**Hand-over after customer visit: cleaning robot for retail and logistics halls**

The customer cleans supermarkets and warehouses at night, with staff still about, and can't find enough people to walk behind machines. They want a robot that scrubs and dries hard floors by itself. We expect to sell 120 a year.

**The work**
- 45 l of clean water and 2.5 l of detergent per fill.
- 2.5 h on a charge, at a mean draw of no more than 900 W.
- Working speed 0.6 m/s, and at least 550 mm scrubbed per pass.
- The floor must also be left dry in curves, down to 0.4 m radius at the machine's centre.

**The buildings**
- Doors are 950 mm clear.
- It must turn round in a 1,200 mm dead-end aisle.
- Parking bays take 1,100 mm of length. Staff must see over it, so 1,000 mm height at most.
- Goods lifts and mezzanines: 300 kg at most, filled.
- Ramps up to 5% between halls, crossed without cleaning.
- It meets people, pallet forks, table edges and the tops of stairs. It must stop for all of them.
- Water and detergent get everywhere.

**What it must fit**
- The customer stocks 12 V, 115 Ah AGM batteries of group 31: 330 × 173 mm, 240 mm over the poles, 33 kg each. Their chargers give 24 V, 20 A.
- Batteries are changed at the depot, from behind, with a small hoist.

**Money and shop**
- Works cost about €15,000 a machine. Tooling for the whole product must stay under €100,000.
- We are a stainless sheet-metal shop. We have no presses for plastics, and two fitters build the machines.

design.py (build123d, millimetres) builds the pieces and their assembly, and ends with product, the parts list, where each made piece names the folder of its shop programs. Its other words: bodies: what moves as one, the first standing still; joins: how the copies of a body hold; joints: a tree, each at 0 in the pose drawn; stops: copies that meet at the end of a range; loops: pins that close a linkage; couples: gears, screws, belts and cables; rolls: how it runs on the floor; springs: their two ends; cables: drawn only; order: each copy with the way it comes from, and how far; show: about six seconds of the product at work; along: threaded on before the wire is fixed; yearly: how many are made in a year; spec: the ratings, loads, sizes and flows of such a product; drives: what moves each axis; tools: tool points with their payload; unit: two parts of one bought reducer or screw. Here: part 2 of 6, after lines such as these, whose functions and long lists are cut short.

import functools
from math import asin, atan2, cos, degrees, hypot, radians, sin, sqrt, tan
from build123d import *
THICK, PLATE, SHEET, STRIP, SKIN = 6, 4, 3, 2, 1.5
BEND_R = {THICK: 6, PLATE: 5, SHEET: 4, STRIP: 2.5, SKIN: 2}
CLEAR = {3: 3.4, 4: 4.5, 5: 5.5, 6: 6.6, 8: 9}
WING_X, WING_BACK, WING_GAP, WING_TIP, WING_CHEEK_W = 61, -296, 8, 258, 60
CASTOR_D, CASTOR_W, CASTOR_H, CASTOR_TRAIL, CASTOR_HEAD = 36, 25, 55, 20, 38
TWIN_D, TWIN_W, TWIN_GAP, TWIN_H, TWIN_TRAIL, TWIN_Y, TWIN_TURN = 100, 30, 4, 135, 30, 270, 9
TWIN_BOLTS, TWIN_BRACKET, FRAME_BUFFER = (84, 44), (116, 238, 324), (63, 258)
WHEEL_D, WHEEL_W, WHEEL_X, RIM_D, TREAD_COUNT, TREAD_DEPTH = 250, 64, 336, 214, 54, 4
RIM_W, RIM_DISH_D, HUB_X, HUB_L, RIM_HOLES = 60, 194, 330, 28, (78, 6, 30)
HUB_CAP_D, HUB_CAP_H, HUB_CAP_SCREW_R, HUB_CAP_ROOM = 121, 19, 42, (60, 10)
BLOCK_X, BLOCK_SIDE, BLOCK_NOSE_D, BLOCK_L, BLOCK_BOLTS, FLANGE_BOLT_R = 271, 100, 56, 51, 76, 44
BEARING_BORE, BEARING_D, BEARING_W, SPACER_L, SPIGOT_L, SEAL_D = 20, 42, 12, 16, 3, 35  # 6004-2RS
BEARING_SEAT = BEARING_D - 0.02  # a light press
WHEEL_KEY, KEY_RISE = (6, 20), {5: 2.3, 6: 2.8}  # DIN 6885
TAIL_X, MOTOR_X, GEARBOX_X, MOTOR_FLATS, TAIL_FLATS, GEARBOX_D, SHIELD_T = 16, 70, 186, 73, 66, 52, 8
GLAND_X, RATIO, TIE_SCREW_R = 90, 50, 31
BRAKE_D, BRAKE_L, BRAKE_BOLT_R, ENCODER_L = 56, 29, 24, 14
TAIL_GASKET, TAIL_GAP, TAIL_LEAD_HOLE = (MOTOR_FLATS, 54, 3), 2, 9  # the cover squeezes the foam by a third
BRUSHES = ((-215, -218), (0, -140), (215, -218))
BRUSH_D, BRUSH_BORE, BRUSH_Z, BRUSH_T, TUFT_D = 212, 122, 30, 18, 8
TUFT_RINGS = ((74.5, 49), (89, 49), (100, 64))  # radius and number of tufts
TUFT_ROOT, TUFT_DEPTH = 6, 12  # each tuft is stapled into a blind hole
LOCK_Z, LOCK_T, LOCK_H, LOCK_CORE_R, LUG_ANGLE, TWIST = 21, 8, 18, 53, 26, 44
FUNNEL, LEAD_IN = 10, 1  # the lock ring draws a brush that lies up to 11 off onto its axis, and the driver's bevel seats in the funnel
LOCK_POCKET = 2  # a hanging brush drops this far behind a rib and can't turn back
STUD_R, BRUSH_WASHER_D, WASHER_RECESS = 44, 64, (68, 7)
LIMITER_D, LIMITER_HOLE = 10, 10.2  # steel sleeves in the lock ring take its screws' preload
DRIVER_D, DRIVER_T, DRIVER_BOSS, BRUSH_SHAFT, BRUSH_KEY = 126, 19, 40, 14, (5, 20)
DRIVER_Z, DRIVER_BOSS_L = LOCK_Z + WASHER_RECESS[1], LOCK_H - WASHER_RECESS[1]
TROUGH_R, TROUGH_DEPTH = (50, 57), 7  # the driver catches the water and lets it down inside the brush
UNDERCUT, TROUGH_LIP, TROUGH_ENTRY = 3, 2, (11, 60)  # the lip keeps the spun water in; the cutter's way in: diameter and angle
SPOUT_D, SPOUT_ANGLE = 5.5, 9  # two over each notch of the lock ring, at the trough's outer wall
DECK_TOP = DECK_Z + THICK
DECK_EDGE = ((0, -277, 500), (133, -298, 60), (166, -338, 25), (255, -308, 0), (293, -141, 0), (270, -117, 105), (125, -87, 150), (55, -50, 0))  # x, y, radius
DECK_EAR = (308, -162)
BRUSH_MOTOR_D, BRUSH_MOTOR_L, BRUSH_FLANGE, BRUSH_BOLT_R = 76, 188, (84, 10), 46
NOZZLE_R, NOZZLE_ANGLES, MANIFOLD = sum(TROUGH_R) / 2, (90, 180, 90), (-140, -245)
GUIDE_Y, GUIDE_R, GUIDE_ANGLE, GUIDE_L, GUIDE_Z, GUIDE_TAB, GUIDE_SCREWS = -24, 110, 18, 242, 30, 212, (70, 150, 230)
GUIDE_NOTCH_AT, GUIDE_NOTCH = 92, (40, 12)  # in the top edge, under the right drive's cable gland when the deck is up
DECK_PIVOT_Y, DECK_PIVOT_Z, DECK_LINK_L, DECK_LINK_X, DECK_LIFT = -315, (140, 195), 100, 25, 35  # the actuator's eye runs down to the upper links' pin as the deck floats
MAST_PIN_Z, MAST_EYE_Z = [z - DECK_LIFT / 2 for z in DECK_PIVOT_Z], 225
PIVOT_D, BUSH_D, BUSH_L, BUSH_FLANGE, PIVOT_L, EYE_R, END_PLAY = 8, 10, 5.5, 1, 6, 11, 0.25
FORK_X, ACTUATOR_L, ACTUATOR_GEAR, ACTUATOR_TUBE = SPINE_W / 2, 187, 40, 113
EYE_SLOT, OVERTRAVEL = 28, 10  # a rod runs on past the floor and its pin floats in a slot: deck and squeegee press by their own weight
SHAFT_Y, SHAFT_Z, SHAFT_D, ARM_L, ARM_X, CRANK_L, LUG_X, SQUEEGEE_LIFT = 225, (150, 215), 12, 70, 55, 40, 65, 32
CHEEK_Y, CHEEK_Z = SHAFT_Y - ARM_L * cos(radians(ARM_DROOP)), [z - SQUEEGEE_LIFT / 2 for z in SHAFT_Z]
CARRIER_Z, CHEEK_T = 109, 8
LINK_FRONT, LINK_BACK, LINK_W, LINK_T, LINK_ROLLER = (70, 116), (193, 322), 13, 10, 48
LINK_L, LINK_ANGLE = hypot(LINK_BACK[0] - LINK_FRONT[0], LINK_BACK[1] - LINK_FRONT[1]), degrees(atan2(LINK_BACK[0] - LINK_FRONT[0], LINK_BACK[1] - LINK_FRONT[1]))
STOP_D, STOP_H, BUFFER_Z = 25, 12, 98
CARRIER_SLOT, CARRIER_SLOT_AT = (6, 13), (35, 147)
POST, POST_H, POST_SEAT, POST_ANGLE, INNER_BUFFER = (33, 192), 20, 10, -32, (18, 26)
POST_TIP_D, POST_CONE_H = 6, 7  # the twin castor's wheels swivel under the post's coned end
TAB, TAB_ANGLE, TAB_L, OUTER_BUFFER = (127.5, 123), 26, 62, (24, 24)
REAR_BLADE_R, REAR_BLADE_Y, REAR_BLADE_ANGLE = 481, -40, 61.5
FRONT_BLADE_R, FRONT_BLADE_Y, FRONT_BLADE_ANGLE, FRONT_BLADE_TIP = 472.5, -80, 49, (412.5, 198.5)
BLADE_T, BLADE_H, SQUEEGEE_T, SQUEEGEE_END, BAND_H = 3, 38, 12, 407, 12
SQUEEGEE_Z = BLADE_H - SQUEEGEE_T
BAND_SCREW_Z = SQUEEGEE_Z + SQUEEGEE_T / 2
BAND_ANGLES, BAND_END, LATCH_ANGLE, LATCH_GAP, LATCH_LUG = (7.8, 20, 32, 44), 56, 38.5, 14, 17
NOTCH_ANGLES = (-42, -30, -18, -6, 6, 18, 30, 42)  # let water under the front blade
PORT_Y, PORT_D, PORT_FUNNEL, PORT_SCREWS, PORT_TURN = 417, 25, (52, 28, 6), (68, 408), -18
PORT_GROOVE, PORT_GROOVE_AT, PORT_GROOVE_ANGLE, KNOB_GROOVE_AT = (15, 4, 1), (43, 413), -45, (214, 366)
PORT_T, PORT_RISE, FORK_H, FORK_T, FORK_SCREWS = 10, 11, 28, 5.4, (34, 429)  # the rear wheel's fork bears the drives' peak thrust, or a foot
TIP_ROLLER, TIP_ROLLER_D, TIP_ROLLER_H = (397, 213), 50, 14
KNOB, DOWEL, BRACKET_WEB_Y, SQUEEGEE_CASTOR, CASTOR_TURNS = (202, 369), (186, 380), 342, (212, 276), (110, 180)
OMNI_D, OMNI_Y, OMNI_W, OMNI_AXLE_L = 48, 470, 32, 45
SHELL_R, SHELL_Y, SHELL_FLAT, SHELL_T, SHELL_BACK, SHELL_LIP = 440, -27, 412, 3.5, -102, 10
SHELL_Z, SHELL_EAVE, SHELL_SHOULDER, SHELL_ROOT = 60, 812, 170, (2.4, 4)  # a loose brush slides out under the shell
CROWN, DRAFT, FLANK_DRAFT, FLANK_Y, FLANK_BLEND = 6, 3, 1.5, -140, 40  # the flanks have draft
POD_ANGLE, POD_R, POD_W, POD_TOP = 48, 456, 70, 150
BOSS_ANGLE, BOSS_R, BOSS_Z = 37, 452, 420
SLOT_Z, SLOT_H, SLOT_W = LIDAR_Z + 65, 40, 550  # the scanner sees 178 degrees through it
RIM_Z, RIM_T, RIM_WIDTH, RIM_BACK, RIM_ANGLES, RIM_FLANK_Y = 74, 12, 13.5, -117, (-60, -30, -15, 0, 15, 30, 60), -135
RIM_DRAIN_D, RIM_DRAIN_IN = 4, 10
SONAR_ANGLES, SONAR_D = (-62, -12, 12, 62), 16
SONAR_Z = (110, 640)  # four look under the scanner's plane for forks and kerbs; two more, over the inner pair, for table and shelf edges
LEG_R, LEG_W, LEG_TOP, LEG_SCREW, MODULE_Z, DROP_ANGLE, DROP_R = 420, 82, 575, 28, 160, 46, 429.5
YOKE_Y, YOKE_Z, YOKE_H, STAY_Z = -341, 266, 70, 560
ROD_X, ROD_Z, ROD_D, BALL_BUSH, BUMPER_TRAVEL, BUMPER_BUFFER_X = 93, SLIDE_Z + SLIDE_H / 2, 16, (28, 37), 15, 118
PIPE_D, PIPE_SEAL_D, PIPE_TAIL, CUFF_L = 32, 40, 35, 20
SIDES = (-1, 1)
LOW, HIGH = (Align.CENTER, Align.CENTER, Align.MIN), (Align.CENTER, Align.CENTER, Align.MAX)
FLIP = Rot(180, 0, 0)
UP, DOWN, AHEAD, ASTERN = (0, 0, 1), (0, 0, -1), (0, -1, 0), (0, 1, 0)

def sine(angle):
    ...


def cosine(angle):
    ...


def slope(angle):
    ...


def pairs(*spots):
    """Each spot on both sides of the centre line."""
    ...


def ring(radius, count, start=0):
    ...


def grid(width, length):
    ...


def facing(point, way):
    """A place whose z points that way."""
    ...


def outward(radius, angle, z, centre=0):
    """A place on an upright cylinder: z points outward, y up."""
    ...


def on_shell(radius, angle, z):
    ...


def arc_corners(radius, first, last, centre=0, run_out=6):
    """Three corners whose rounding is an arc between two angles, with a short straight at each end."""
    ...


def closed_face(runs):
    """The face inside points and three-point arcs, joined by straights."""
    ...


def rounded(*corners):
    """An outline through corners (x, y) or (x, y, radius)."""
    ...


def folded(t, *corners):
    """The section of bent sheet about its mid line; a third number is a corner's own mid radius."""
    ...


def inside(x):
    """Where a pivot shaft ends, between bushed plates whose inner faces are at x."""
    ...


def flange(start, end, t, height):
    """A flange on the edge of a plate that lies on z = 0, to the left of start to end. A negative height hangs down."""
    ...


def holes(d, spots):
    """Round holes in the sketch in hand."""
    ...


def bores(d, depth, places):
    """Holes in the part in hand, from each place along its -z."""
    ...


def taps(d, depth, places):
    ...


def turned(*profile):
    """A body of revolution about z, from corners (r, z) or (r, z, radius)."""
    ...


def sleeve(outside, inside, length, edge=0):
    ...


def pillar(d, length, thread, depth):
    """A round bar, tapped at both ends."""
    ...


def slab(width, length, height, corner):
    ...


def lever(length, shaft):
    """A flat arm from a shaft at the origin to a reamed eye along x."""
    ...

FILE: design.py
def keyway(shaft, key, length):
    """The room that a key takes in a hub, on the side of +x."""
    with BuildPart() as room:
        Box(shaft / 2 + KEY_RISE[key], key, length, align=(Align.MIN, Align.CENTER, Align.MIN))
    return room.part


def make_wheel_rim():
    r, dish, bore = RIM_D / 2, RIM_DISH_D / 2, BEARING_BORE / 2 + 0.01
    low, high = WHEEL_X - RIM_W / 2 - HUB_X, WHEEL_X + RIM_W / 2 - HUB_X
    with BuildPart() as rim:
        add(turned((bore + 0.5, 0), (dish - 3, 0), (dish, -3), (dish, low), (r - 1, low), (r, low + 1), (r, high - 1), (r - 1, high), (dish, high), (dish, HUB_L + 3), (dish - 3, HUB_L),
                   (bore + 0.5, HUB_L), (bore, HUB_L - 0.5), (bore, 0.5)))
        add(keyway(BEARING_BORE, WHEEL_KEY[0], HUB_L), mode=Mode.SUBTRACT)
        bores(RIM_HOLES[2], HUB_L, [(x, y, HUB_L) for x, y in ring(*RIM_HOLES[:2], 30)])
        taps(4, 8, [(x, y, HUB_L) for x, y in ring(HUB_CAP_SCREW_R, 3)])
    return rim.part


@functools.cache
def make_tyre():
    r, half = WHEEL_D / 2, WHEEL_W / 2
    with BuildPart() as groove:  # a wedge that opens toward the side wall
        with BuildSketch(Plane.YZ.offset(r - TREAD_DEPTH)):
            Polygon((-1, 0), (1, 0), (4.5, half + 1), (-4.5, half + 1), align=None)
        extrude(amount=TREAD_DEPTH + 1)
    with BuildPart() as tyre:
        add(turned((RIM_D / 2 + 0.05, -half), (r, -half, 2), (r, half, 2), (RIM_D / 2 + 0.05, half)))
        with Locations(*[Rot(0, 0, 180 * (k + 0.5) / TREAD_COUNT) * Rot(180 * (k % 2), 0, 0) for k in range(2 * TREAD_COUNT)]):
            add(groove.part, mode=Mode.SUBTRACT)
    return tyre.part


def hub_dome():
    with BuildPart() as dome:
        with BuildSketch(Plane.XZ):
            with BuildLine():
                Polyline((0, HUB_CAP_H), (0, 0), (HUB_CAP_D / 2, 0), (HUB_CAP_D / 2, 10))
                TangentArc((0, HUB_CAP_H), (HUB_CAP_D / 2, 10), tangent=(1, 0))
            make_face()
        revolve(axis=Axis.Z)
    return dome.part


def make_hub_cap():
    with BuildPart() as cap:
        add(hub_dome())
        bores(*HUB_CAP_ROOM, [FLIP])
        bores(CLEAR[4], 6, [(x, y, 6) for x, y in ring(HUB_CAP_SCREW_R, 3)])
        bores(8.5, HUB_CAP_H - 6, [(x, y, HUB_CAP_H) for x, y in ring(HUB_CAP_SCREW_R, 3)])
    return cap.part


def make_wheel_washer():
    return sleeve(32, 8.5, SHEET)


def octagon(flats, length):
    with BuildPart() as bar:
        with BuildSketch():
            RegularPolygon(flats / 2, 8, major_radius=False, rotation=22.5)
        extrude(amount=length)
    return bar.part


TAIL_SCREWS, MOTOR_TIES = ring(16, 2, 90), ring(TIE_SCREW_R, 4, 22.5)


TAIL_FLOOR = MOTOR_X - TAIL_X - BRAKE_L - ENCODER_L
TAIL_LEAD = facing((-TAIL_FLATS / 2, 0, TAIL_FLOOR + 6), (-1, 0, 0))


def make_tail_cover():
    """It seats on the encoder, and its flange seals on the motor."""
    length = MOTOR_X - TAIL_X - TAIL_GAP
    with BuildPart() as cover:
        add(octagon(TAIL_FLATS, length))
        chamfer(cover.edges().group_by(Axis.Z)[0], 2)
        with Locations((0, 0, length - 3)):
            add(octagon(MOTOR_FLATS, 3))
        bores(BRAKE_D + 4, length - 4, [(0, 0, length)])
        with Locations(*TAIL_SCREWS):
            Cylinder(5, TAIL_FLOOR, align=LOW)
        bores(CLEAR[3], TAIL_FLOOR, [(x, y, TAIL_FLOOR) for x, y in TAIL_SCREWS])
        bores(6.5, 4, [(x, y, 4) for x, y in TAIL_SCREWS])
        bores(TAIL_LEAD_HOLE, 6, [TAIL_LEAD])  # the brake's and encoder's cable
    return cover.part


def make_tail_gasket():
    return sleeve(*TAIL_GASKET)  # drawn free


def make_cable_seal():
    r = TAIL_LEAD_HOLE / 2 + 0.5  # drawn free
    return turned((2.8, -3), (r, -3), (r, 0), (r + 2, 0), (r + 2, 2), (4, 6), (2.8, 6))


GLAND_SEAT = Rot(0, 0, 45) * Pos(MOTOR_FLATS / 2, 0) * Rot(0, 90, 0) * Rot(0, 0, 180)


def make_motor_case():
    with BuildPart() as case:
        add(octagon(MOTOR_FLATS, GEARBOX_X - MOTOR_X - 2 * SHIELD_T))
        Hole(20.5)
        with Locations(*MOTOR_TIES):
            Hole(CLEAR[5] / 2)
        bores(12, 7, [Pos(0, 0, GLAND_X - MOTOR_X - SHIELD_T) * GLAND_SEAT])
    return case.part


def motor_shield():
    with BuildPart() as shield:
        add(octagon(MOTOR_FLATS, SHIELD_T))
        chamfer(shield.edges().group_by(Axis.Z)[0], 2)
        Hole(4.03)
    return shield.part


def make_motor_rear_shield():
    with BuildPart() as shield:
        add(motor_shield())
        bores(3, 7.5, [facing((x, y, 0), DOWN) for x, y in ring(BRAKE_BOLT_R, 3)])
        for d, depth in ((CLEAR[5], SHIELD_T), (9, 5.2)):
            bores(d, depth, [facing((x, y, 0), DOWN) for x, y in MOTOR_TIES])
    return shield.part


def make_motor_gland():
    with BuildPart() as gland:
        add(turned((0, -6), (6, -6), (6, 0), (8, 0), (8, 4), (6.5, 4), (6.5, 16, 2), (0, 16)))
        with Locations(Pos(0, 0, 10) * Rot(90, 0, 0)):
            Cylinder(5, 22, align=LOW)
            with Locations((0, 0, 12)):
                add(hexagon(11, 7))
    return gland.part


GEARBOX_L = BLOCK_X - GEARBOX_X


def make_motor_rotor():
    """Its z is counted from the motor's rear face."""
    length = GEARBOX_X - MOTOR_X
    return turned((0, -BRAKE_L - ENCODER_L + 2), (4, -BRAKE_L - ENCODER_L + 2), (4, SHIELD_T + 0.3), (8, SHIELD_T + 0.3), (8, SHIELD_T + 10), (20, SHIELD_T + 10), (20, length - SHIELD_T - 10),
                  (8, length - SHIELD_T - 10), (8, length - SHIELD_T - 0.3), (4, length - SHIELD_T - 0.3), (4, length + 39), (0, length + 39))


def make_gearbox_housing():
    r, end = GEARBOX_D / 2, GEARBOX_L
    with BuildPart() as housing:
        with Locations(Rot(180, 0, 0)):
            add(motor_shield())
        add(turned((20, 0), (r, 0), (r, 54), (22, 56), (22, 69), (30, 69), (32, 71), (32, end - 4), (BLOCK_SIDE / 2, end - 4), (BLOCK_SIDE / 2, end), (BEARING_SEAT / 2 - 0.02, end),
                   (BEARING_SEAT / 2 - 0.02, end + SPIGOT_L), (17.5, end + SPIGOT_L), (17.5, end), (13.03, end), (13.03, 52), (20, 52)))
        bores(CLEAR[6], 4, [(x, y, end) for x, y in ring(FLANGE_BOLT_R, 6, 30)])
        bores(5, SHIELD_T, MOTOR_TIES)
        bores(4, 1.5, [Rot(0, 0, 12 * s) * facing((r, 0, z), (1, 0, 0)) for s, z in ((1, 8), (1, 47))])  # grease plugs
    return housing.part


def make_gearbox_sun():
    return sleeve(16, 8, 20, 0.5)


def key(width, length):
    """A parallel key to DIN 6885 A that lies along z on a shaft's +x side, from its floor outward."""
    with BuildPart() as bar:
        with BuildSketch(Plane.YZ):
            SlotOverall(length, width, rotation=90)
        extrude(amount=width)
    return bar.part


WHEEL_KEY_AT = Pos(BEARING_BORE / 2 - 3.5, 0, HUB_X + HUB_L / 2 - GEARBOX_X)
WHEEL_SHAFT_END = HUB_X + HUB_L - 1 - GEARBOX_X


def make_gearbox_output():
    shoulder, r = GEARBOX_L + SPIGOT_L, BEARING_BORE / 2
    with BuildPart() as shaft:
        add(turned((0, 40), (19, 40), (19, 51.7), (13, 51.7), (13, shoulder), (r, shoulder), (r, WHEEL_SHAFT_END - 0.8), (r - 0.8, WHEEL_SHAFT_END), (0, WHEEL_SHAFT_END)))
        with Locations(WHEEL_KEY_AT):
            add(key(*WHEEL_KEY), mode=Mode.SUBTRACT)
        bores(8, 19, [(0, 0, WHEEL_SHAFT_END)])
    return shaft.part


def make_brake_body():
    with BuildPart() as body:
        add(turned((7.5, 5.2), (BRAKE_D / 2, 5.2), (BRAKE_D / 2, BRAKE_L), (7.5, BRAKE_L)))
        with Locations(*ring(BRAKE_BOLT_R, 3)):
            Cylinder(2.75, 6, align=LOW)
            Hole(1.6)
    return body.part


def make_brake_disc():
    return turned((4, 0.1), (20, 0.1), (20, 5.1), (7, 5.1), (7, 10), (4, 10))


def make_encoder_reader():
    with BuildPart() as reader:
        add(turned((11, 0), (BRAKE_D / 2, 0), (BRAKE_D / 2, ENCODER_L), (11, ENCODER_L)))
        with Locations(*ring(BRAKE_BOLT_R, 3)):
            Hole(1.7)
        bores(6.2, 5, [(x, y, ENCODER_L) for x, y in ring(BRAKE_BOLT_R, 3)])
        bores(3, 7, [(x, y, ENCODER_L) for x, y in TAIL_SCREWS])
    return reader.part


def make_encoder_ring():
    return sleeve(21, 8, 8)


# ---------------------------------------------------------------- castors: the head seats on z = 0, the wheel trails toward +x

def make_castor_head():
    r = CASTOR_HEAD / 2
    return turned((0, -11.4), (8, -11.4), (8, -9.4), (6, -9.4), (6, -5), (r, -5), (r, 0, 2), (4, 0), (4, 13), (3, 14), (0, 14))


def castor_fork(crown_d, top, t, inside, axle, pin_d, king_d):
    with BuildPart() as fork:
        with BuildSketch(Plane.XY.offset(top)):
            Circle(crown_d / 2)
            Rectangle(crown_d * 0.6, inside + 2 * t)
            Circle(king_d / 2 + 0.1, mode=Mode.SUBTRACT)
        extrude(amount=-4)
        for s in SIDES:
            with BuildSketch(Plane.XZ.offset(s * (inside + t) / 2)):
                Polygon((-0.3 * crown_d, top - 2), (axle[0] - pin_d, axle[1] - 0.5 * pin_d), (axle[0] + 1.1 * pin_d, axle[1]), (0.3 * crown_d, top - 2), align=None)
                with Locations(axle):
                    Circle(1.2 * pin_d)
            extrude(amount=t / 2, both=True)
            with Locations(facing((axle[0], s * (inside / 2 + t), axle[1]), (0, s, 0))):
                add(hexagon(1.6 * pin_d, 0.8 * pin_d))
        with Locations(facing((axle[0], 0, axle[1]), ASTERN)):
            Cylinder(pin_d / 2, inside + t)
    return fork.part


CASTOR_AXLE, TWIN_AXLE = (CASTOR_TRAIL, CASTOR_D / 2 - CASTOR_H), (TWIN_TRAIL, TWIN_D / 2 - TWIN_H)


def make_castor_fork():
    return castor_fork(CASTOR_HEAD - 4, -5.2, 2, CASTOR_W + 0.6, CASTOR_AXLE, 5, 12)


def make_castor_wheel():
    r, half = CASTOR_D / 2, CASTOR_W / 2
    return turned((2.6, -half), (r, -half, 2), (r, half, 2), (2.6, half))


def make_twin_castor_head():
    with BuildPart() as head:
        add(turned((0, -27), (14, -27), (14, -23.4), (10, -23.4), (10, -19), (30, -19, 3), (30, -8), (24, -4), (0, -4)))
        with BuildSketch():
            RectangleRounded(TWIN_BOLTS[0] + 20, TWIN_BOLTS[1] + 18, 6)
            holes(CLEAR[8], grid(*TWIN_BOLTS))
        extrude(amount=-4)
    return head.part


def make_twin_castor_fork():
    return castor_fork(64, -19.2, 3, 2 * TWIN_W + TWIN_GAP + 2.6, TWIN_AXLE, 8, 20)


def make_twin_castor_wheel():
    r, half = TWIN_D / 2, TWIN_W / 2
    return turned((4.1, -half - 1), (12, -half - 1), (14, -6), (38, -6), (40, -half), (r, -half, 3), (r, half, 3), (40, half), (38, 6), (14, 6), (12, half + 1.4), (4.1, half + 1.4))


# ---------------------------------------------------------------- lift actuators: rear eye at the origin, pins along x, the rod along z

EYE_HALF = FORK_X - BUSH_FLANGE - 0.5


def make_actuator_housing():
    with BuildPart() as housing:
        with BuildSketch(Plane.YZ):
            Circle(9)
            Rectangle(16, 24, align=(Align.CENTER, Align.MIN))
            Circle(PIVOT_D / 2 + 0.05, mode=Mode.SUBTRACT)
        extrude(amount=EYE_HALF, both=True)
        with Locations((0, 0, ACTUATOR_GEAR - 18)):
            add(slab(32, 36, 36, 4))
            Cylinder(15, ACTUATOR_TUBE - ACTUATOR_GEAR + 18, align=LOW)
        with Locations(Pos(0, 0, ACTUATOR_GEAR) * Rot(0, 90, 0)):
            Cylinder(6, 28, align=LOW)
        bores(16.1, 75, [(0, 0, ACTUATOR_TUBE)])
        with Locations(facing((0, 18, ACTUATOR_GEAR), ASTERN)):  # breather
            Box(12, 8, 2, mode=Mode.SUBTRACT)
    return housing.part


def make_actuator_motor():
    return turned((0, 0), (17, 0), (17, 8), (21, 8), (21, 18), (18, 18), (18, 94, 3), (5, 94), (5, 106), (0, 106))


def make_actuator_rod():
    with BuildPart() as rod:
        with BuildSketch(Plane.YZ):
            with Locations((0, -EYE_SLOT / 2)):
                SlotCenterToCenter(EYE_SLOT, 18, rotation=90)
                SlotCenterToCenter(EYE_SLOT, PIVOT_D + 0.1, rotation=90, mode=Mode.SUBTRACT)
        extrude(amount=EYE_HALF, both=True)
        with Locations((0, 0, -EYE_SLOT - 5)):
            Cylinder(8, 80, align=HIGH)
    return rod.part


# ---------------------------------------------------------------- brush deck

def guide_section(t, shift=0):
    """The water guide's section; the rubber lip lies behind the steel."""
    y = GUIDE_Y + shift / cosine(GUIDE_ANGLE)
    x, front = GUIDE_L * cosine(GUIDE_ANGLE), y - GUIDE_L * sine(GUIDE_ANGLE)
    return folded(t, (-x, front), (0, y, GUIDE_R + shift), (x, front))


def on_guide(side, along, shift, z=GUIDE_Z + 9):
    return Pos(0, GUIDE_Y) * Rot(0, 0, -side * GUIDE_ANGLE) * Pos(side * along, shift, z) * Rot(-90, 0, 0)


GUIDE_SCREW_PLACES = [on_guide(s, along, SHEET / 2 + 2 * STRIP) for s in SIDES for along in GUIDE_SCREWS]
BRUSH_MOTOR_SCREWS = [(x + u, y + v) for x, y in BRUSHES for u, v in ring(BRUSH_BOLT_R, 4, 45)]
NOZZLES = [(x + NOZZLE_R * cosine(a), y + NOZZLE_R * sine(a)) for (x, y), a in zip(BRUSHES, NOZZLE_ANGLES)]
MANIFOLD_SCREWS = [(MANIFOLD[0], MANIFOLD[1] + s * 24) for s in SIDES]
MANIFOLD_INLET = facing((9, 0, 11), (1, 0, 0))


def make_deck_plate():
    with BuildPart() as plate:
        with BuildSketch():
            add(rounded(*DECK_EDGE, *[(-x, y, r) for x, y, r in DECK_EDGE[:0:-1]]))
            with Locations(*BRUSHES):
                Circle(BRUSH_D / 2 - 2)
            with Locations(*pairs(DECK_EAR)):
                Circle(10)
            with Locations(*[Pos(0, GUIDE_Y) * Rot(0, 0, -s * GUIDE_ANGLE) * Pos(s * GUIDE_TAB, -SHEET / 2) for s in SIDES]):
                Rectangle(10, 24, align=(Align.CENTER, Align.MAX))
            with BuildSketch(mode=Mode.ADD):
                with Locations((0, GUIDE_Y - GUIDE_R / cosine(GUIDE_ANGLE))):
                    Circle(GUIDE_R - SHEET / 2)
                    Rectangle(20, 2 * GUIDE_R, align=(Align.CENTER, Align.MIN), mode=Mode.INTERSECT)
            holes(DRIVER_BOSS + 0.4, BRUSHES)
            holes(6, BRUSH_MOTOR_SCREWS)
            holes(10, NOZZLES)
            holes(4, MANIFOLD_SCREWS)
            holes(5.5, pairs(DECK_EAR))  # for hanging up
        extrude(amount=THICK)
    return plate.part


def make_water_guide():
    with BuildPart() as strip:
        with BuildSketch(Plane.XY.offset(GUIDE_Z)):
            add(guide_section(SHEET))
        extrude(amount=DECK_TOP - GUIDE_Z)
        bores(3, 2 * STRIP + SHEET + 1, GUIDE_SCREW_PLACES)
        with BuildSketch(Plane(on_guide(-1, GUIDE_NOTCH_AT, 0, DECK_TOP))):
            RectangleRounded(GUIDE_NOTCH[0], 2 * GUIDE_NOTCH[1], 5)
        extrude(amount=SHEET, both=True, mode=Mode.SUBTRACT)
    return strip.part


def make_guide_lip():
    with BuildPart() as lip:
        with BuildSketch(Plane.XY.offset(1)):
            add(guide_section(STRIP, (SHEET + STRIP) / 2))
        extrude(amount=GUIDE_Z + 17)
        bores(CLEAR[3], 2 * STRIP, GUIDE_SCREW_PLACES)
    return lip.part


def make_guide_strip():
    with BuildPart() as strip:
        with BuildSketch():
            RectangleRounded(GUIDE_SCREWS[2] - GUIDE_SCREWS[0] + 18, 14, 2)
            holes(CLEAR[3], [(along - GUIDE_SCREWS[1], 0) for along in GUIDE_SCREWS])
        extrude(amount=STRIP)
    return strip.part


def make_mast_cheek():
    with BuildPart() as cheek:
        with BuildSketch():
            add(rounded((-45, DECK_TOP), (16, DECK_TOP), (16, MAST_PIN_Z[1], 20), (EYE_R, MAST_EYE_Z + EYE_R, 8), (-EYE_R, MAST_EYE_Z + EYE_R, 8), (-16, MAST_PIN_Z[1], 20), (-16, MAST_PIN_Z[0] - 10, 30)))
            holes(14.2, [(0, z) for z in MAST_PIN_Z])
            holes(BUSH_D, [(0, MAST_EYE_Z)])
        extrude(amount=PLATE)
    return cheek.part


def make_mast_pin():
    return pillar(14, 2 * inside(DECK_LINK_X), 6, 12)


def make_deck_shaft():
    return pillar(16, 2 * inside(WING_X), 6, 12)


def make_deck_link():
    return lever(DECK_LINK_L, 16)


def make_brush_motor():
    r = BRUSH_MOTOR_D / 2
    with BuildPart() as motor:
        add(slab(BRUSH_FLANGE[0], BRUSH_FLANGE[0], BRUSH_FLANGE[1], 10))
        Hole(20)
        add(turned((10.03, -THICK), (DRIVER_BOSS / 2, -THICK), (DRIVER_BOSS / 2, 0), (r, 0), (r, 66), (r - 2, 68), (r, 70), (r, BRUSH_MOTOR_L, 5), (7, BRUSH_MOTOR_L),
                   (7, BRUSH_MOTOR_L + 12), (0, BRUSH_MOTOR_L + 12), (0, 40.3), (15.3, 40.3), (15.3, 29.7), (10.03, 29.7)))
        bores(CLEAR[6], BRUSH_FLANGE[1], [(x, y, BRUSH_FLANGE[1]) for x, y in ring(BRUSH_BOLT_R, 4, 45)])
    return motor.part


DRIVER_TOP = LOCK_Z + LOCK_H + DRIVER_T
BRUSH_KEY_AT = Pos(BRUSH_SHAFT / 2 - 3, 0, (DRIVER_Z + DRIVER_TOP) / 2 - DECK_TOP)
BRUSH_SHAFT_END = DRIVER_Z + 1 - DECK_TOP


def make_brush_shaft():
    r, shoulder = BRUSH_SHAFT / 2, DRIVER_TOP - DECK_TOP
    with BuildPart() as shaft:
        add(turned((0, BRUSH_SHAFT_END), (r - 0.6, BRUSH_SHAFT_END), (r, BRUSH_SHAFT_END + 0.6), (r, shoulder), (10, shoulder), (10, 30), (15, 30), (15, 40), (0, 40)))
        with Locations(BRUSH_KEY_AT):
            add(key(*BRUSH_KEY), mode=Mode.SUBTRACT)
        bores(6, 16, [facing((0, 0, BRUSH_SHAFT_END), DOWN)])
    return shaft.part


NOTCH_AT = (60, 180, 300)
LUG_AT = [a + TWIST for a in NOTCH_AT]
SPOUTS = [spot for s in SIDES for spot in ring(TROUGH_R[1] + UNDERCUT - SPOUT_D / 2 - 0.05, 3, NOTCH_AT[0] + s * SPOUT_ANGLE)]
TROUGH_ENTRY_AT = ring(TROUGH_R[1] - TROUGH_ENTRY[0] / 2 - 0.2, 1, TROUGH_ENTRY[1])[0]


def driver_blank():
    r, boss, bore, top = DRIVER_D / 2, DRIVER_BOSS / 2 - 0.05, BRUSH_SHAFT / 2 + 0.01, DRIVER_BOSS_L + DRIVER_T
    return turned((bore + 0.5, 0), (boss - 1, 0), (boss, 1), (boss, DRIVER_BOSS_L), (r - LEAD_IN, DRIVER_BOSS_L), (r, DRIVER_BOSS_L + LEAD_IN), (r, top - 0.5), (r - 0.5, top), (bore + 0.5, top), (bore, top - 0.5), (bore, 0.5))


def make_brush_driver():
    top = DRIVER_BOSS_L + DRIVER_T
    with BuildPart() as driver:
        add(driver_blank())
        add(keyway(BRUSH_SHAFT, BRUSH_KEY[0], top), mode=Mode.SUBTRACT)
        bores(8, DRIVER_T, [(x, y, top) for x, y in ring(STUD_R, 3)])
        with BuildSketch(Plane.XY.offset(top)):
            Circle(TROUGH_R[1])
            Circle(TROUGH_R[0], mode=Mode.SUBTRACT)
        extrude(amount=-TROUGH_DEPTH, mode=Mode.SUBTRACT)
        bores(TROUGH_ENTRY[0], TROUGH_DEPTH, [(*TROUGH_ENTRY_AT, top)])
        with Locations((0, 0, top - TROUGH_DEPTH)):
            add(sleeve(2 * (TROUGH_R[1] + UNDERCUT), 2 * TROUGH_R[0], TROUGH_DEPTH - TROUGH_LIP), mode=Mode.SUBTRACT)
        bores(SPOUT_D, DRIVER_T - TROUGH_DEPTH, [facing((x, y, DRIVER_BOSS_L), DOWN) for x, y in SPOUTS])
    return driver.part


def sector(inner, outer, first, last):
    """A ring's sector between two angles."""
    return closed_face([[Vector(r * cosine(a), r * sine(a)) for a in angles] for r, angles in ((outer, (first, (first + last) / 2, last)), (inner, (last, (first + last) / 2, first)))])


def make_lock_ring():
    """The brush's three lugs pass up through the notches and twist over the ribs against the dogs.
    To drop the brushes the motors give a jerk backward and the deck rises; to take them up it comes down into their funnels and they run forward."""
    r, half = BRUSH_BORE / 2 - 0.4, LUG_ANGLE / 2
    notch, pocket, track = (LOCK_CORE_R, -half - 6, half + 6), (LOCK_CORE_R - 0.5, TWIST - half - 3, TWIST + half + 0.1), (LOCK_CORE_R - 0.5, -half - 8, TWIST + half + 0.1)
    with BuildPart() as lock:
        for low, high, cuts in ((0, LOCK_T - LOCK_POCKET, [notch]), (LOCK_T - LOCK_POCKET, LOCK_T, [notch, pocket]), (LOCK_T, LOCK_H, [track])):
            with BuildSketch(Plane.XY.offset(low)) as plan:
                Circle(r)
                add([sector(floor, r + 8, a + first, a + last) for floor, first, last in cuts for a in NOTCH_AT], mode=Mode.SUBTRACT)
                fillet(plan.vertices().filter_by(lambda v: abs(v.Y) > 0.01), 3.5)
            extrude(amount=high - low)
        chamfer(lock.faces().sort_by(Axis.Z)[0].edges(), LEAD_IN)
        Hole(DRIVER_BOSS / 2 + 0.05)
        bores(*WASHER_RECESS, [FLIP])
        bores(LIMITER_HOLE, LOCK_H, [(x, y, LOCK_H) for x, y in ring(STUD_R, 3)])
    return lock.part


def make_brush_washer():
    return sleeve(BRUSH_WASHER_D, CLEAR[6], PLATE)


TUFTS = [spot for k, (radius, count) in enumerate(TUFT_RINGS) for spot in ring(radius, count, 180 * k / count)]


@functools.cache
def make_brush_back():
    lug_r, lug_t, r = LOCK_CORE_R + 0.4, BRUSH_T - FUNNEL, BRUSH_BORE / 2
    funnel = turned((0, lug_t - 2 * LEAD_IN), (lug_r - LEAD_IN, lug_t - 2 * LEAD_IN), (lug_r + LEAD_IN, lug_t), (r, lug_t), (r + FUNNEL, BRUSH_T), (0, BRUSH_T))
    with BuildPart() as back:
        with BuildSketch() as plan:
            Circle(BRUSH_D / 2)
            Circle(BRUSH_BORE / 2, mode=Mode.SUBTRACT)
            add([sector(lug_r, r + 1, a - LUG_ANGLE / 2, a + LUG_ANGLE / 2) for a in LUG_AT])
            fillet(plan.vertices().filter_by(lambda v: abs(hypot(v.X, v.Y) - BRUSH_BORE / 2) < 0.01 and abs(v.Y) > 0.01), 3.1)
            fillet(plan.vertices().filter_by(lambda v: abs(hypot(v.X, v.Y) - lug_r) < 0.01), 3.6)
        extrude(amount=BRUSH_T)
        add(funnel, mode=Mode.SUBTRACT)
        bores(TUFT_ROOT, TUFT_DEPTH, [facing((x, y, 0), DOWN) for x, y in TUFTS])
    return back.part


@functools.cache
def make_bristles():
    """Each tuft stands on the floor of its hole and fans out below it. The staples aren't drawn"""
    root = TUFT_ROOT / 2 + 0.05
    tuft = turned((0, 0), (TUFT_D / 2, 0), (root, BRUSH_Z), (root, BRUSH_Z + TUFT_DEPTH), (0, BRUSH_Z + TUFT_DEPTH))
    with BuildPart() as tufts:
        with Locations(*TUFTS):
            add(tuft)
    return tufts.part


def make_water_nozzle():
    with BuildPart() as nozzle:
        add(hexagon(13, 5))
        add(turned((0, -7), (5, -7), (5, 1), (3, 1), (3, 16), (3.6, 16), (2.8, 22), (0, 22)))
        Hole(2)
    return nozzle.part


def make_manifold():
    with BuildPart() as manifold:
        add(slab(18, 60, 4, 4))
        add(slab(18, 36, 20, 3))
        with Locations(*[(0, y, 20) for y in (-12, 0, 12)]):
            Cylinder(3, 12, align=LOW)
            Hole(2, 12)
        barbs(10, [MANIFOLD_INLET])
        bores(8, 12, [MANIFOLD_INLET])
        bores(8, 30, [facing((0, 15, MANIFOLD_INLET.position.Z), ASTERN)])  # the gallery under the three outlets
        bores(CLEAR[4], 4, [(x - MANIFOLD[0], y - MANIFOLD[1], 4) for x, y in MANIFOLD_SCREWS])
    return manifold.part


# ---------------------------------------------------------------- squeegee lift and linkage

def make_lift_shaft():
    return pillar(SHAFT_D, 2 * inside(LUG_X), 6, 12)


def make_lift_arm():
    return lever(ARM_L, SHAFT_D)


def make_lift_crank():
    return lever(CRANK_L, SHAFT_D)


def on_tab(side):
    """The middle of the carrier's edge where a buffer tab is bent down; its y points to the link."""
    return Pos(side * TAB[0], TAB[1]) * Rot(0, 0, side * TAB_ANGLE)


def outer_buffer(side):
    return on_tab(side) * facing((side * 14, -BEND_R[THICK], BUFFER_Z - 6), ASTERN)


def make_carrier():
    tongue = ARM_X - BUSH_FLANGE
    spot = lambda side, x, y: tuple((on_tab(side) * Pos(side * x, y)).position)[:2]
    half = [(52, 106, 3), (56, 98, 4), (84, 98, 6), spot(1, -TAB_L / 2 - 4, 0), spot(1, TAB_L / 2, 0), (*spot(1, TAB_L / 2, 22), 4), (112, 138, 6), (tongue, 138, 2), (tongue, 174, 3), (POST[0] + 13, 178, 3), (POST[0] + 13, POST[1] + 12, 10), (POST[0] - 13, POST[1] + 12, 10),
            (POST[0] - 13, 174, 2)]
    with BuildPart() as carrier:
        with BuildSketch():
            add(rounded(*half, *[(-x, *rest) for x, *rest in half[::-1]]))
            holes(8, pairs(LINK_FRONT))
            with Locations(*pairs(CARRIER_SLOT_AT)):
                RectangleRounded(*CARRIER_SLOT, 1, mode=Mode.SUBTRACT)
        extrude(amount=THICK)
        for s in SIDES:
            add(flange(*[spot(s, x, 0) for x in (-TAB_L / 2, TAB_L / 2)[::s]], THICK, -28))
            bores(6, THICK, [Pos(0, 0, -CARRIER_Z) * outer_buffer(s)])
    return carrier.part


def make_carrier_cheek():
    with BuildPart() as cheek:
        with BuildSketch():
            add(rounded(*pairs((13, CARRIER_Z + THICK)), *pairs((13, CHEEK_Z[1] + 10, 8))[::-1]))
            holes(6, [(0, z) for z in CHEEK_Z])
        extrude(amount=CHEEK_T)
    return cheek.part

def make_buffer_post():
    with BuildPart() as post:
        add(turned((0, 5.2), (2, 4), (2, 0), (POST_TIP_D / 2, 0), (STOP_D / 2, POST_CONE_H), (STOP_D / 2, POST_H), (0, POST_H)))
        seat = Pos(POST_SEAT, 0, BUFFER_Z - CARRIER_Z + POST_H + 1) * Rot(0, 90, 0)
        with Locations(seat):
            Box(3 * POST_H, 30, 5, align=LOW, mode=Mode.SUBTRACT)
        taps(5, 8, [seat])
    return post.part


def buffer(d, length, thread, stud):
    return turned((0, -stud), (thread / 2, -stud), (thread / 2, 0), (d / 2, 0), (d / 2, length, 1.5), (0, length))


def make_trailing_link():
    with BuildPart() as link:
        with BuildSketch() as plan:
            Rectangle(LINK_W, LINK_L, align=(Align.CENTER, Align.MIN))
            with Locations((0, 0), (0, LINK_ROLLER), (0, LINK_L)):
                Circle(EYE_R)
            fillet(plan.vertices().filter_by(lambda v: abs(abs(v.X) - LINK_W / 2) < 0.01), 5)
            holes(12, [(0, 0), (0, LINK_L)])
            holes(6, [(0, LINK_ROLLER)])
        extrude(amount=LINK_T)
    return link.part


def make_stop_roller():
    """It is screwed fast to the link, and meets the buffers at the ends of the swing."""
    r = STOP_D / 2
    return turned((3.3, 0), (r - 0.5, 0), (r, 0.5), (r, STOP_H - 1), (r - 1, STOP_H), (5.5, STOP_H), (5.5, STOP_H - 4), (3.3, STOP_H - 4))


def squeegee_bracket(side):
    """Steps down from the link and the castor to the squeegee's back."""
    x0, x1 = LINK_BACK[0] - 19, LINK_BACK[0] + 31
    with BuildPart() as bracket:
        with BuildSketch(Plane.YZ.offset(x0)):
            add(folded(PLATE, (310, CARRIER_Z + PLATE / 2), (BRACKET_WEB_Y, CARRIER_Z + PLATE / 2), (BRACKET_WEB_Y, BLADE_H + PLATE / 2), (386, BLADE_H + PLATE / 2)))
        extrude(amount=x1 - x0)
        with BuildSketch(Plane.XY.offset(CARRIER_Z)):
            add(rounded((x0, 311), (x0, 254, 22), (SQUEEGEE_CASTOR[0] + 22, 254, 20), (SQUEEGEE_CASTOR[0] + 22, 296, 18), (203, 299, 4), (203, 311)))
        extrude(amount=PLATE)
        bores(8, PLATE, [(*LINK_BACK, CARRIER_Z + PLATE)])
        bores(CLEAR[8], PLATE, [(*SQUEEGEE_CASTOR, CARRIER_Z + PLATE), (*KNOB, BLADE_H + PLATE)])
        bores(6.3, PLATE, [(*DOWEL, BLADE_H + PLATE)])
        if side < 0:
            mirror(about=Plane.YZ, mode=Mode.REPLACE)
    return bracket.part


def make_left_bracket():
    return squeegee_bracket(1)


def make_right_bracket():
    return squeegee_bracket(-1)


def make_castor_post():
    return pillar(20, CARRIER_Z - CASTOR_H, 8, 16)


# ---------------------------------------------------------------- squeegee

def front_blade_line():
    _, apex, kink = arc_corners(FRONT_BLADE_R, -FRONT_BLADE_ANGLE, FRONT_BLADE_ANGLE, FRONT_BLADE_Y, 8)
    return (-FRONT_BLADE_TIP[0], FRONT_BLADE_TIP[1]), (-kink[0], kink[1], 14), apex, (*kink, 14), FRONT_BLADE_TIP


FRONT_BAND_SCREWS = [outward(FRONT_BLADE_R - BLADE_T / 2 - SKIN, a, BAND_SCREW_Z, FRONT_BLADE_Y) * Rot(180, 0, 0) for a, in pairs(*zip(BAND_ANGLES))]
REAR_BAND_SCREWS = [outward(REAR_BLADE_R + BLADE_T / 2 + SKIN, a, BAND_SCREW_Z, REAR_BLADE_Y) for a, in pairs(*zip((*BAND_ANGLES, BAND_END - 2)))]
BAND_DEPTH = BLADE_T + SKIN
PORT_GROOVES = [Pos(s * x, y) * Rot(0, 0, s * angle) for s in SIDES for (x, y), angle in ((PORT_GROOVE_AT, PORT_GROOVE_ANGLE), (KNOB_GROOVE_AT, 90))]


def make_squeegee_body():
    with BuildPart() as body:
        with BuildSketch(mode=Mode.PRIVATE) as plan:
            with Locations(Pos(0, REAR_BLADE_Y) * Rot(0, 0, -90)):
                Circle(REAR_BLADE_R - BLADE_T / 2)
            with Locations((0, 400)):
                Rectangle(2 * SQUEEGEE_END, 420, mode=Mode.INTERSECT)
            add(folded(BLADE_T, *front_blade_line()), mode=Mode.SUBTRACT)
        extrude(plan.faces().sort_by(Axis.Y)[-1], SQUEEGEE_T)
        with BuildSketch():  # funnel under the port
            with Locations((0, PORT_Y)):
                RectangleRounded(*PORT_FUNNEL[:2], 5.5)
        extrude(amount=PORT_FUNNEL[2], mode=Mode.SUBTRACT)
        with BuildSketch():
            with Locations(*PORT_GROOVES):
                SlotOverall(*PORT_GROOVE[:2])
        extrude(amount=PORT_GROOVE[2], mode=Mode.SUBTRACT)
        bores(PORT_D, SQUEEGEE_T, [(0, PORT_Y, SQUEEGEE_T)])
        for d, spot in ((8, KNOB), (6, TIP_ROLLER), (5, PORT_SCREWS), (5.98, DOWEL)):
            bores(d, SQUEEGEE_T, [(x, y, SQUEEGEE_T) for x, y in pairs(spot)])
        taps(5, 7, [(x, y, SQUEEGEE_T) for x, y in pairs(FORK_SCREWS)])
        for places in (FRONT_BAND_SCREWS, REAR_BAND_SCREWS):
            bores(4, 1, [Pos(0, 0, -SQUEEGEE_Z) * at * Pos(0, 0, 0.5 - BAND_DEPTH) for at in places])
            taps(4, 8, [Pos(0, 0, -SQUEEGEE_Z) * at * Pos(0, 0, -BAND_DEPTH) for at in places])
    return body.part


def blade_slots(screws):
    """Open slots: a blade is set 3 lower than drawn, so that its edge lays over on the floor, and lower again as it wears; drawn straight"""
    with BuildPart() as slots:
        with BuildSketch(*[Plane(at.position, x_dir=UP, z_dir=at.z_axis.direction) for at in screws]):
            with Locations((5, 0)):
                SlotCenterToCenter(10, CLEAR[4])
        extrude(amount=-6)
    return slots.part


def make_front_blade():
    with BuildPart() as blade:
        with BuildSketch():
            add(folded(BLADE_T, *front_blade_line()))
        extrude(amount=BLADE_H)
        add(blade_slots(FRONT_BAND_SCREWS), mode=Mode.SUBTRACT)
        with Locations(*[outward(FRONT_BLADE_R, a, 0, FRONT_BLADE_Y) for a in NOTCH_ANGLES]):
            Box(6, 16, 8, mode=Mode.SUBTRACT)
    return blade.part


def make_rear_blade():
    with BuildPart() as blade:
        with BuildSketch():
            add(folded(BLADE_T, *arc_corners(REAR_BLADE_R, -REAR_BLADE_ANGLE, REAR_BLADE_ANGLE, REAR_BLADE_Y)))
        extrude(amount=BLADE_H)
        add(blade_slots(REAR_BAND_SCREWS), mode=Mode.SUBTRACT)
    return blade.part


def band(corners, screws):
    with BuildPart() as strip:
        with BuildSketch(Plane.XY.offset(BAND_SCREW_Z - BAND_H / 2)):
            add(folded(SKIN, *corners))
        extrude(amount=BAND_H)
        bores(CLEAR[4], 8, [at * Pos(0, 0, 4) for at in screws])
    return strip.part


def make_front_band():
    return band(arc_corners(FRONT_BLADE_R - BAND_DEPTH / 2, -BAND_ANGLES[-1] - 2, BAND_ANGLES[-1] + 2, FRONT_BLADE_Y, 3), FRONT_BAND_SCREWS)


LATCH = outward(REAR_BLADE_R + 13, LATCH_ANGLE, BAND_SCREW_Z, REAR_BLADE_Y) * Rot(0, 90, 0)


def rear_band(side):
    """One of the two clamp bands; a screw through their lugs draws them up to a spacer."""
    r = REAR_BLADE_R + BAND_DEPTH / 2
    arc = arc_corners(r, *sorted((side * BAND_END, LATCH_ANGLE + side * 1.7)), REAR_BLADE_Y, 3)
    lug = [(outward(radius, LATCH_ANGLE, 0, REAR_BLADE_Y) * Pos(-side * (LATCH_GAP + SKIN) / 2, 0)).position for radius in (r, r + LATCH_LUG)]
    far, apex, near = arc[::-side]
    way = (Vector(near) - Vector(*apex[:2])).normalized()
    tangent = Vector(cosine(LATCH_ANGLE), -sine(LATCH_ANGLE))
    root = Vector(near) + way * (lug[0] - Vector(near)).dot(tangent) / way.dot(tangent)
    return band((far, apex, (root.X, root.Y), (lug[1].X, lug[1].Y)), [*REAR_BAND_SCREWS, LATCH * Pos(0, 0, -side * LATCH_GAP / 2)])


def make_long_band():
    return rear_band(-1)


def make_short_band():
    return rear_band(1)


PORT_BEND = 20
PORT_OUTLET = Pos(0, PORT_Y, BLADE_H) * Rot(0, 0, PORT_TURN) * Pos(PORT_BEND, 0, PORT_RISE + PORT_BEND) * Rot(0, 90, 0)


def port_duct(d, extra):
    with BuildPart() as duct:
        with Locations((0, 0, -extra)):
            Cylinder(d / 2, PORT_RISE + extra, align=LOW)
        with BuildSketch(Plane.XY.offset(PORT_RISE)):
            Circle(d / 2)
        revolve(axis=Axis((PORT_BEND, 0, PORT_RISE), (0, 1, 0)), revolution_arc=90)
        with Locations(Pos(PORT_BEND, 0, PORT_RISE + PORT_BEND) * Rot(0, 90, 0)):
            Cylinder(d / 2, 24 + extra, align=LOW)
    return duct.part


def make_suction_port():
    """The hose elbow, with the fork of the rear wheel; a web ties the fork's two arms to the elbow."""
    axle, root, edge = (OMNI_Y, OMNI_D / 2 - BLADE_H), PORT_Y + 12, PORT_Y + 21
    arm_x = OMNI_AXLE_L / 2 - 3
    with BuildPart() as port:
        with BuildSketch():
            add(rounded((-78, PORT_SCREWS[1] - 11, 6), (78, PORT_SCREWS[1] - 11, 6), (78, PORT_SCREWS[1] + 12, 6), (42, edge), (-42, edge), (-78, PORT_SCREWS[1] + 12, 6)))
        extrude(amount=PORT_T)
        for s in SIDES:
            with BuildSketch(Plane.YZ.offset(s * arm_x)):
                add(rounded((root, 0), (root, FORK_H), (edge + 16, FORK_H, 10), (axle[0] + 12, axle[1] + 2, 8), (axle[0] + 6, axle[1] - 10, 6), (axle[0] - 14, axle[1] - 10, 6), (edge + 9, 2, 2), (edge, 2), (edge, 0)))
                holes(6.3, [axle])
            extrude(amount=FORK_T / 2, both=True)
        with Locations((0, root, 2)):
            Box(2 * arm_x, edge + 6 - root, FORK_H - 2, align=(Align.CENTER, Align.MIN, Align.MIN))
        with Locations(Pos(0, PORT_Y) * Rot(0, 0, PORT_TURN)):
            add(port_duct(PIPE_D, 0))
            add(port_duct(PORT_D, 1), mode=Mode.SUBTRACT)
        bores(CLEAR[5], PORT_T, [(x, y, PORT_T) for x, y in pairs(PORT_SCREWS, FORK_SCREWS)])
    return port.part


OMNI_ROLLERS = [Rot(0, 0, 120 * k + 60 * (s > 0)) * Pos(OMNI_D / 2 - 6.5, 0, s * 8) * Rot(90, 0, 0) for s in SIDES for k in range(3)]


def make_omni_roller():
    with BuildPart() as roller:
        with BuildSketch(Plane.XZ):
            with BuildLine():
                Polyline((4, -10), (0, -10), (0, 10), (4, 10))
                ThreePointArc((4, 10), (6.5, 0), (4, -10))
            make_face()
        revolve(axis=Axis.Z)
    return roller.part


def make_omni_hub():
    with BuildPart() as hub:
        Cylinder(OMNI_D / 2 - 3, OMNI_W - 4)
        Cylinder(6, OMNI_W)
        Hole(3.05)
        with Locations(*OMNI_ROLLERS):
            with Locations((0.5, 0, 0)):
                Box(14.5, 14, 20, mode=Mode.SUBTRACT)
    return hub.part


def make_tip_roller():
    r = TIP_ROLLER_D / 2
    return turned((4.1, 0), (r - 2, 0), (r, 2), (r, TIP_ROLLER_H - 2), (r - 2, TIP_ROLLER_H), (4.1, TIP_ROLLER_H))


def make_star_knob():
    with BuildPart() as knob:
        with BuildSketch(Plane.XY.offset(13)) as grip:
            Circle(20)
            holes(14, ring(22, 5, 36))
            fillet(grip.vertices(), 2.5)
        extrude(amount=12)
        Cylinder(9, 13, align=LOW)
        Cylinder(4, 15, align=HIGH)
    return knob.part


# ---------------------------------------------------------------- bumper

def dome_section(radius, bottom, eave, shoulder, lean=0):
    top = radius - (eave - bottom) * slope(lean)
    return (0, bottom), (radius, bottom), (top, eave, shoulder), (0, eave + top * slope(CROWN))


def flank_plan(inset, back):
    """What lies between the bumper's two flat flanks."""
    x = lambda y: SHELL_FLAT - inset + (y - FLANK_Y) * slope(FLANK_DRAFT)
    return rounded((-x(-500), -500), (x(-500), -500), (x(back), back), (-x(back), back))


def sensor_pod(inset, bottom):
    with BuildPart() as pod:
        for depth in (28, 0):
            with BuildSketch(Plane.XY.offset(-depth)):
                half, top = POD_W / 2 - 0.43 * inset + 1.3 * depth, POD_TOP - bottom - 0.43 * inset + 1.3 * depth
                add(rounded((-half, 0), (half, 0), (half, top, 10 - 0.34 * inset + 1.3 * depth), (-half, top, 10 - 0.34 * inset + 1.3 * depth)))
        loft()
        fillet(pod.edges().group_by(Axis.Z)[-1].filter_by(lambda e: e.center().Y > 1), 6 - inset)
    return pod.part


@functools.cache
def shell_body(inset, bottom, back):
    """The bumper as a solid, that far inside its outer skin."""
    pod = sensor_pod(inset, bottom)
    with BuildPart() as body:
        with Locations(Pos(0, SHELL_Y) * Rot(0, 0, 90)):
            add(turned(*dome_section(SHELL_R - inset, bottom, SHELL_EAVE - inset, SHELL_SHOULDER - inset)))
        extrude(flank_plan(inset, back), 900, mode=Mode.INTERSECT)
        flanks = body.faces().filter_by(GeomType.PLANE).filter_by(lambda f: abs(f.normal_at().X) > 0.9)
        fillet(flanks.edges().filter_by(lambda e: e.center().Y < back - 0.5 and e.center().Z > bottom + 1), FLANK_BLEND - inset)
        for s in SIDES:
            with Locations(on_shell(BOSS_R - inset, s * BOSS_ANGLE, BOSS_Z)):
                add(turned((0, -24), (42 - 0.4 * inset, -24), (18 - 0.4 * inset, 0, 9 - min(inset, 8)), (0, 0)))
            with Locations(on_shell(POD_R - inset, s * POD_ANGLE, bottom)):
                add(pod)
    return body.part


RIM_SCREWS = [on_shell(SHELL_R, a, RIM_Z + RIM_T / 2) for a in RIM_ANGLES]
RIM_SCREWS += [facing((s * (SHELL_FLAT + (RIM_FLANK_Y - FLANK_Y) * slope(FLANK_DRAFT)), RIM_FLANK_Y, RIM_Z + RIM_T / 2), (s * cosine(FLANK_DRAFT), -sine(FLANK_DRAFT), 0)) for s in SIDES]
STAY_SCREWS = [on_shell(SHELL_R, s * POD_ANGLE, STAY_Z) for s in SIDES]
SONARS = [on_shell(SHELL_R, a, z) for z, angles in zip(SONAR_Z, (SONAR_ANGLES, SONAR_ANGLES[1:3])) for a in angles]
LONG_SONARS = [on_shell(BOSS_R, s * BOSS_ANGLE, BOSS_Z) for s in SIDES]
LEG_SCREWS = [on_shell(LEG_R - THICK, s * POD_ANGLE, RIM_Z + RIM_T / 2) * Pos(t * LEG_SCREW, 0) * Rot(180, 0, 0) for s in SIDES for t in SIDES]
MODULES = [on_shell(LEG_R - THICK, s * POD_ANGLE, MODULE_Z) * Rot(180, 0, 0) for s in SIDES]
DROPS = [Pos(0, SHELL_Y) * Rot(0, 0, s * DROP_ANGLE) * Pos(0, -DROP_R, RIM_Z) for s in SIDES]
MODULE_SIZE, MODULE_SCREWS, DROP_SIZE, DROP_SCREWS = (36, 50, 11), pairs((22, 0)), (24, 24, 22), pairs((7, 0))


def lip_outline():
    """The flange round the bumper's open back, seen from ahead."""
    x, eave, corner = SHELL_FLAT + SHELL_LIP, SHELL_EAVE + SHELL_LIP, 125
    return rounded((-x, SHELL_Z), (x, SHELL_Z), (x, eave, corner), (0, eave + x * slope(CROWN), 700), (-x, eave, corner))


def shell_form(inset, root):
    """The bumper on a wide flange, bevelled where the two meet."""
    level, bottom = SHELL_BACK - SHELL_T + inset, SHELL_Z - 45
    with BuildPart() as form:
        with Locations((0, level + 10, 450)):
            Box(980, 20, 980)
        add(shell_body(inset, bottom, SHELL_BACK + 5))
        foot = Face(Wire(form.edges().filter_by(lambda e: abs(e.center().Y - level) < 0.01 and abs(e.center().X) < SHELL_R and 0 < e.center().Z < 900)))
        middle = foot.bounding_box().center()
        loft([Pos(0, rise, 0) * scale(foot, 1 + grow / (SHELL_FLAT - inset), about=middle, mode=Mode.PRIVATE) for rise, grow in ((0.5, root + 0.5), (-root - 1.5, -1.5))], ruled=True)
    return form.part


def make_bumper_shell():
    with BuildPart() as shell:
        add(shell_form(0, SHELL_ROOT[0]))
        extrude(Plane.XZ.offset(-SHELL_BACK - 1) * lip_outline(), 400, mode=Mode.INTERSECT)
        add(shell_form(SHELL_T, SHELL_ROOT[1]), mode=Mode.SUBTRACT)
        with BuildSketch(Plane.XZ.offset(360)):
            with Locations((0, SLOT_Z)):
                SlotOverall(SLOT_W, SLOT_H)
        extrude(amount=120, mode=Mode.SUBTRACT)
        for d, places in ((SONAR_D, SONARS + LONG_SONARS), (CLEAR[5], RIM_SCREWS), (CLEAR[6], STAY_SCREWS)):
            bores(d, SHELL_T + 2, [at * Pos(0, 0, 1) for at in places])
    return shell.part


def make_bumper_rim():
    with BuildPart() as rim:
        with BuildSketch(mode=Mode.PRIVATE) as room:
            with Locations((0, SHELL_Y)):
                Circle(SHELL_R - SHELL_T - RIM_WIDTH)
            add(flank_plan(SHELL_T + RIM_WIDTH, 0), mode=Mode.INTERSECT)
            with Locations(*[Pos(0, SHELL_Y) * Rot(0, 0, s * POD_ANGLE) * Pos(0, -LEG_R) for s in SIDES]):
                Rectangle(LEG_W + 4, 10, align=(Align.CENTER, Align.MAX), mode=Mode.SUBTRACT)  # flats for the yoke's legs
        with BuildSketch(Plane.XY.offset(RIM_Z)) as plan:
            with Locations((0, SHELL_Y)):
                Circle(SHELL_R - SHELL_T)
            add(flank_plan(SHELL_T, RIM_BACK), mode=Mode.INTERSECT)
            fillet(plan.vertices().filter_by(lambda v: v.Y < RIM_BACK - 1 and abs(v.X) > SHELL_FLAT - 10), FLANK_BLEND - SHELL_T)
            add(room.sketch, mode=Mode.SUBTRACT)
        extrude(amount=RIM_T)
        bores(5, 24, RIM_SCREWS + LEG_SCREWS)
        bores(RIM_DRAIN_D, RIM_T / 2, [facing((*tuple((at * Pos(0, 0, -RIM_DRAIN_IN)).position)[:2], RIM_Z), DOWN) for at in RIM_SCREWS])  # drains under the screws
        bores(3, RIM_T, [at * Pos(*spot, RIM_T) for at in DROPS for spot in DROP_SCREWS])
    return rim.part


def make_bumper_yoke():
    """A cross bar with a leg bent at each end; the legs carry the rim and the shell."""
    r, y = LEG_R - THICK / 2, YOKE_Y - THICK / 2
    corner = (r + (y - SHELL_Y) * cosine(POD_ANGLE)) / sine(POD_ANGLE)
    end = (on_shell(r, POD_ANGLE, 0) * Pos(LEG_W / 2, 0)).position
    with BuildPart() as yoke:
        with BuildSketch(Plane.XY.offset(YOKE_Z)):
            add(folded(THICK, (-end.X, end.Y), (-corner, y), (corner, y), (end.X, end.Y)))
        extrude(amount=YOKE_H)
        for s in SIDES:
            with BuildSketch(on_shell(LEG_R, s * POD_ANGLE, 0)):
                add(rounded(*[(s * x, *rest) for x, *rest in ((LEG_W / 2, RIM_Z - 2, 4), (LEG_W / 2, YOKE_Z + YOKE_H), (14, LEG_TOP, 10), (-14, LEG_TOP, 10), (5 - LEG_W / 2, YOKE_Z + YOKE_H), (5 - LEG_W / 2, RIM_Z - 2, 4))]))
            extrude(amount=-THICK)
        bores(CLEAR[8], THICK, [facing((x, YOKE_Y, ROD_Z), ASTERN) for x, in pairs((ROD_X,))])
        bores(CLEAR[6], THICK, LEG_SCREWS)  # wide, for the scatter of the bends
        bores(5, 30, STAY_SCREWS)
        bores(4, THICK, [at * Pos(*spot) for at in MODULES for spot in MODULE_SCREWS])
    return yoke.part
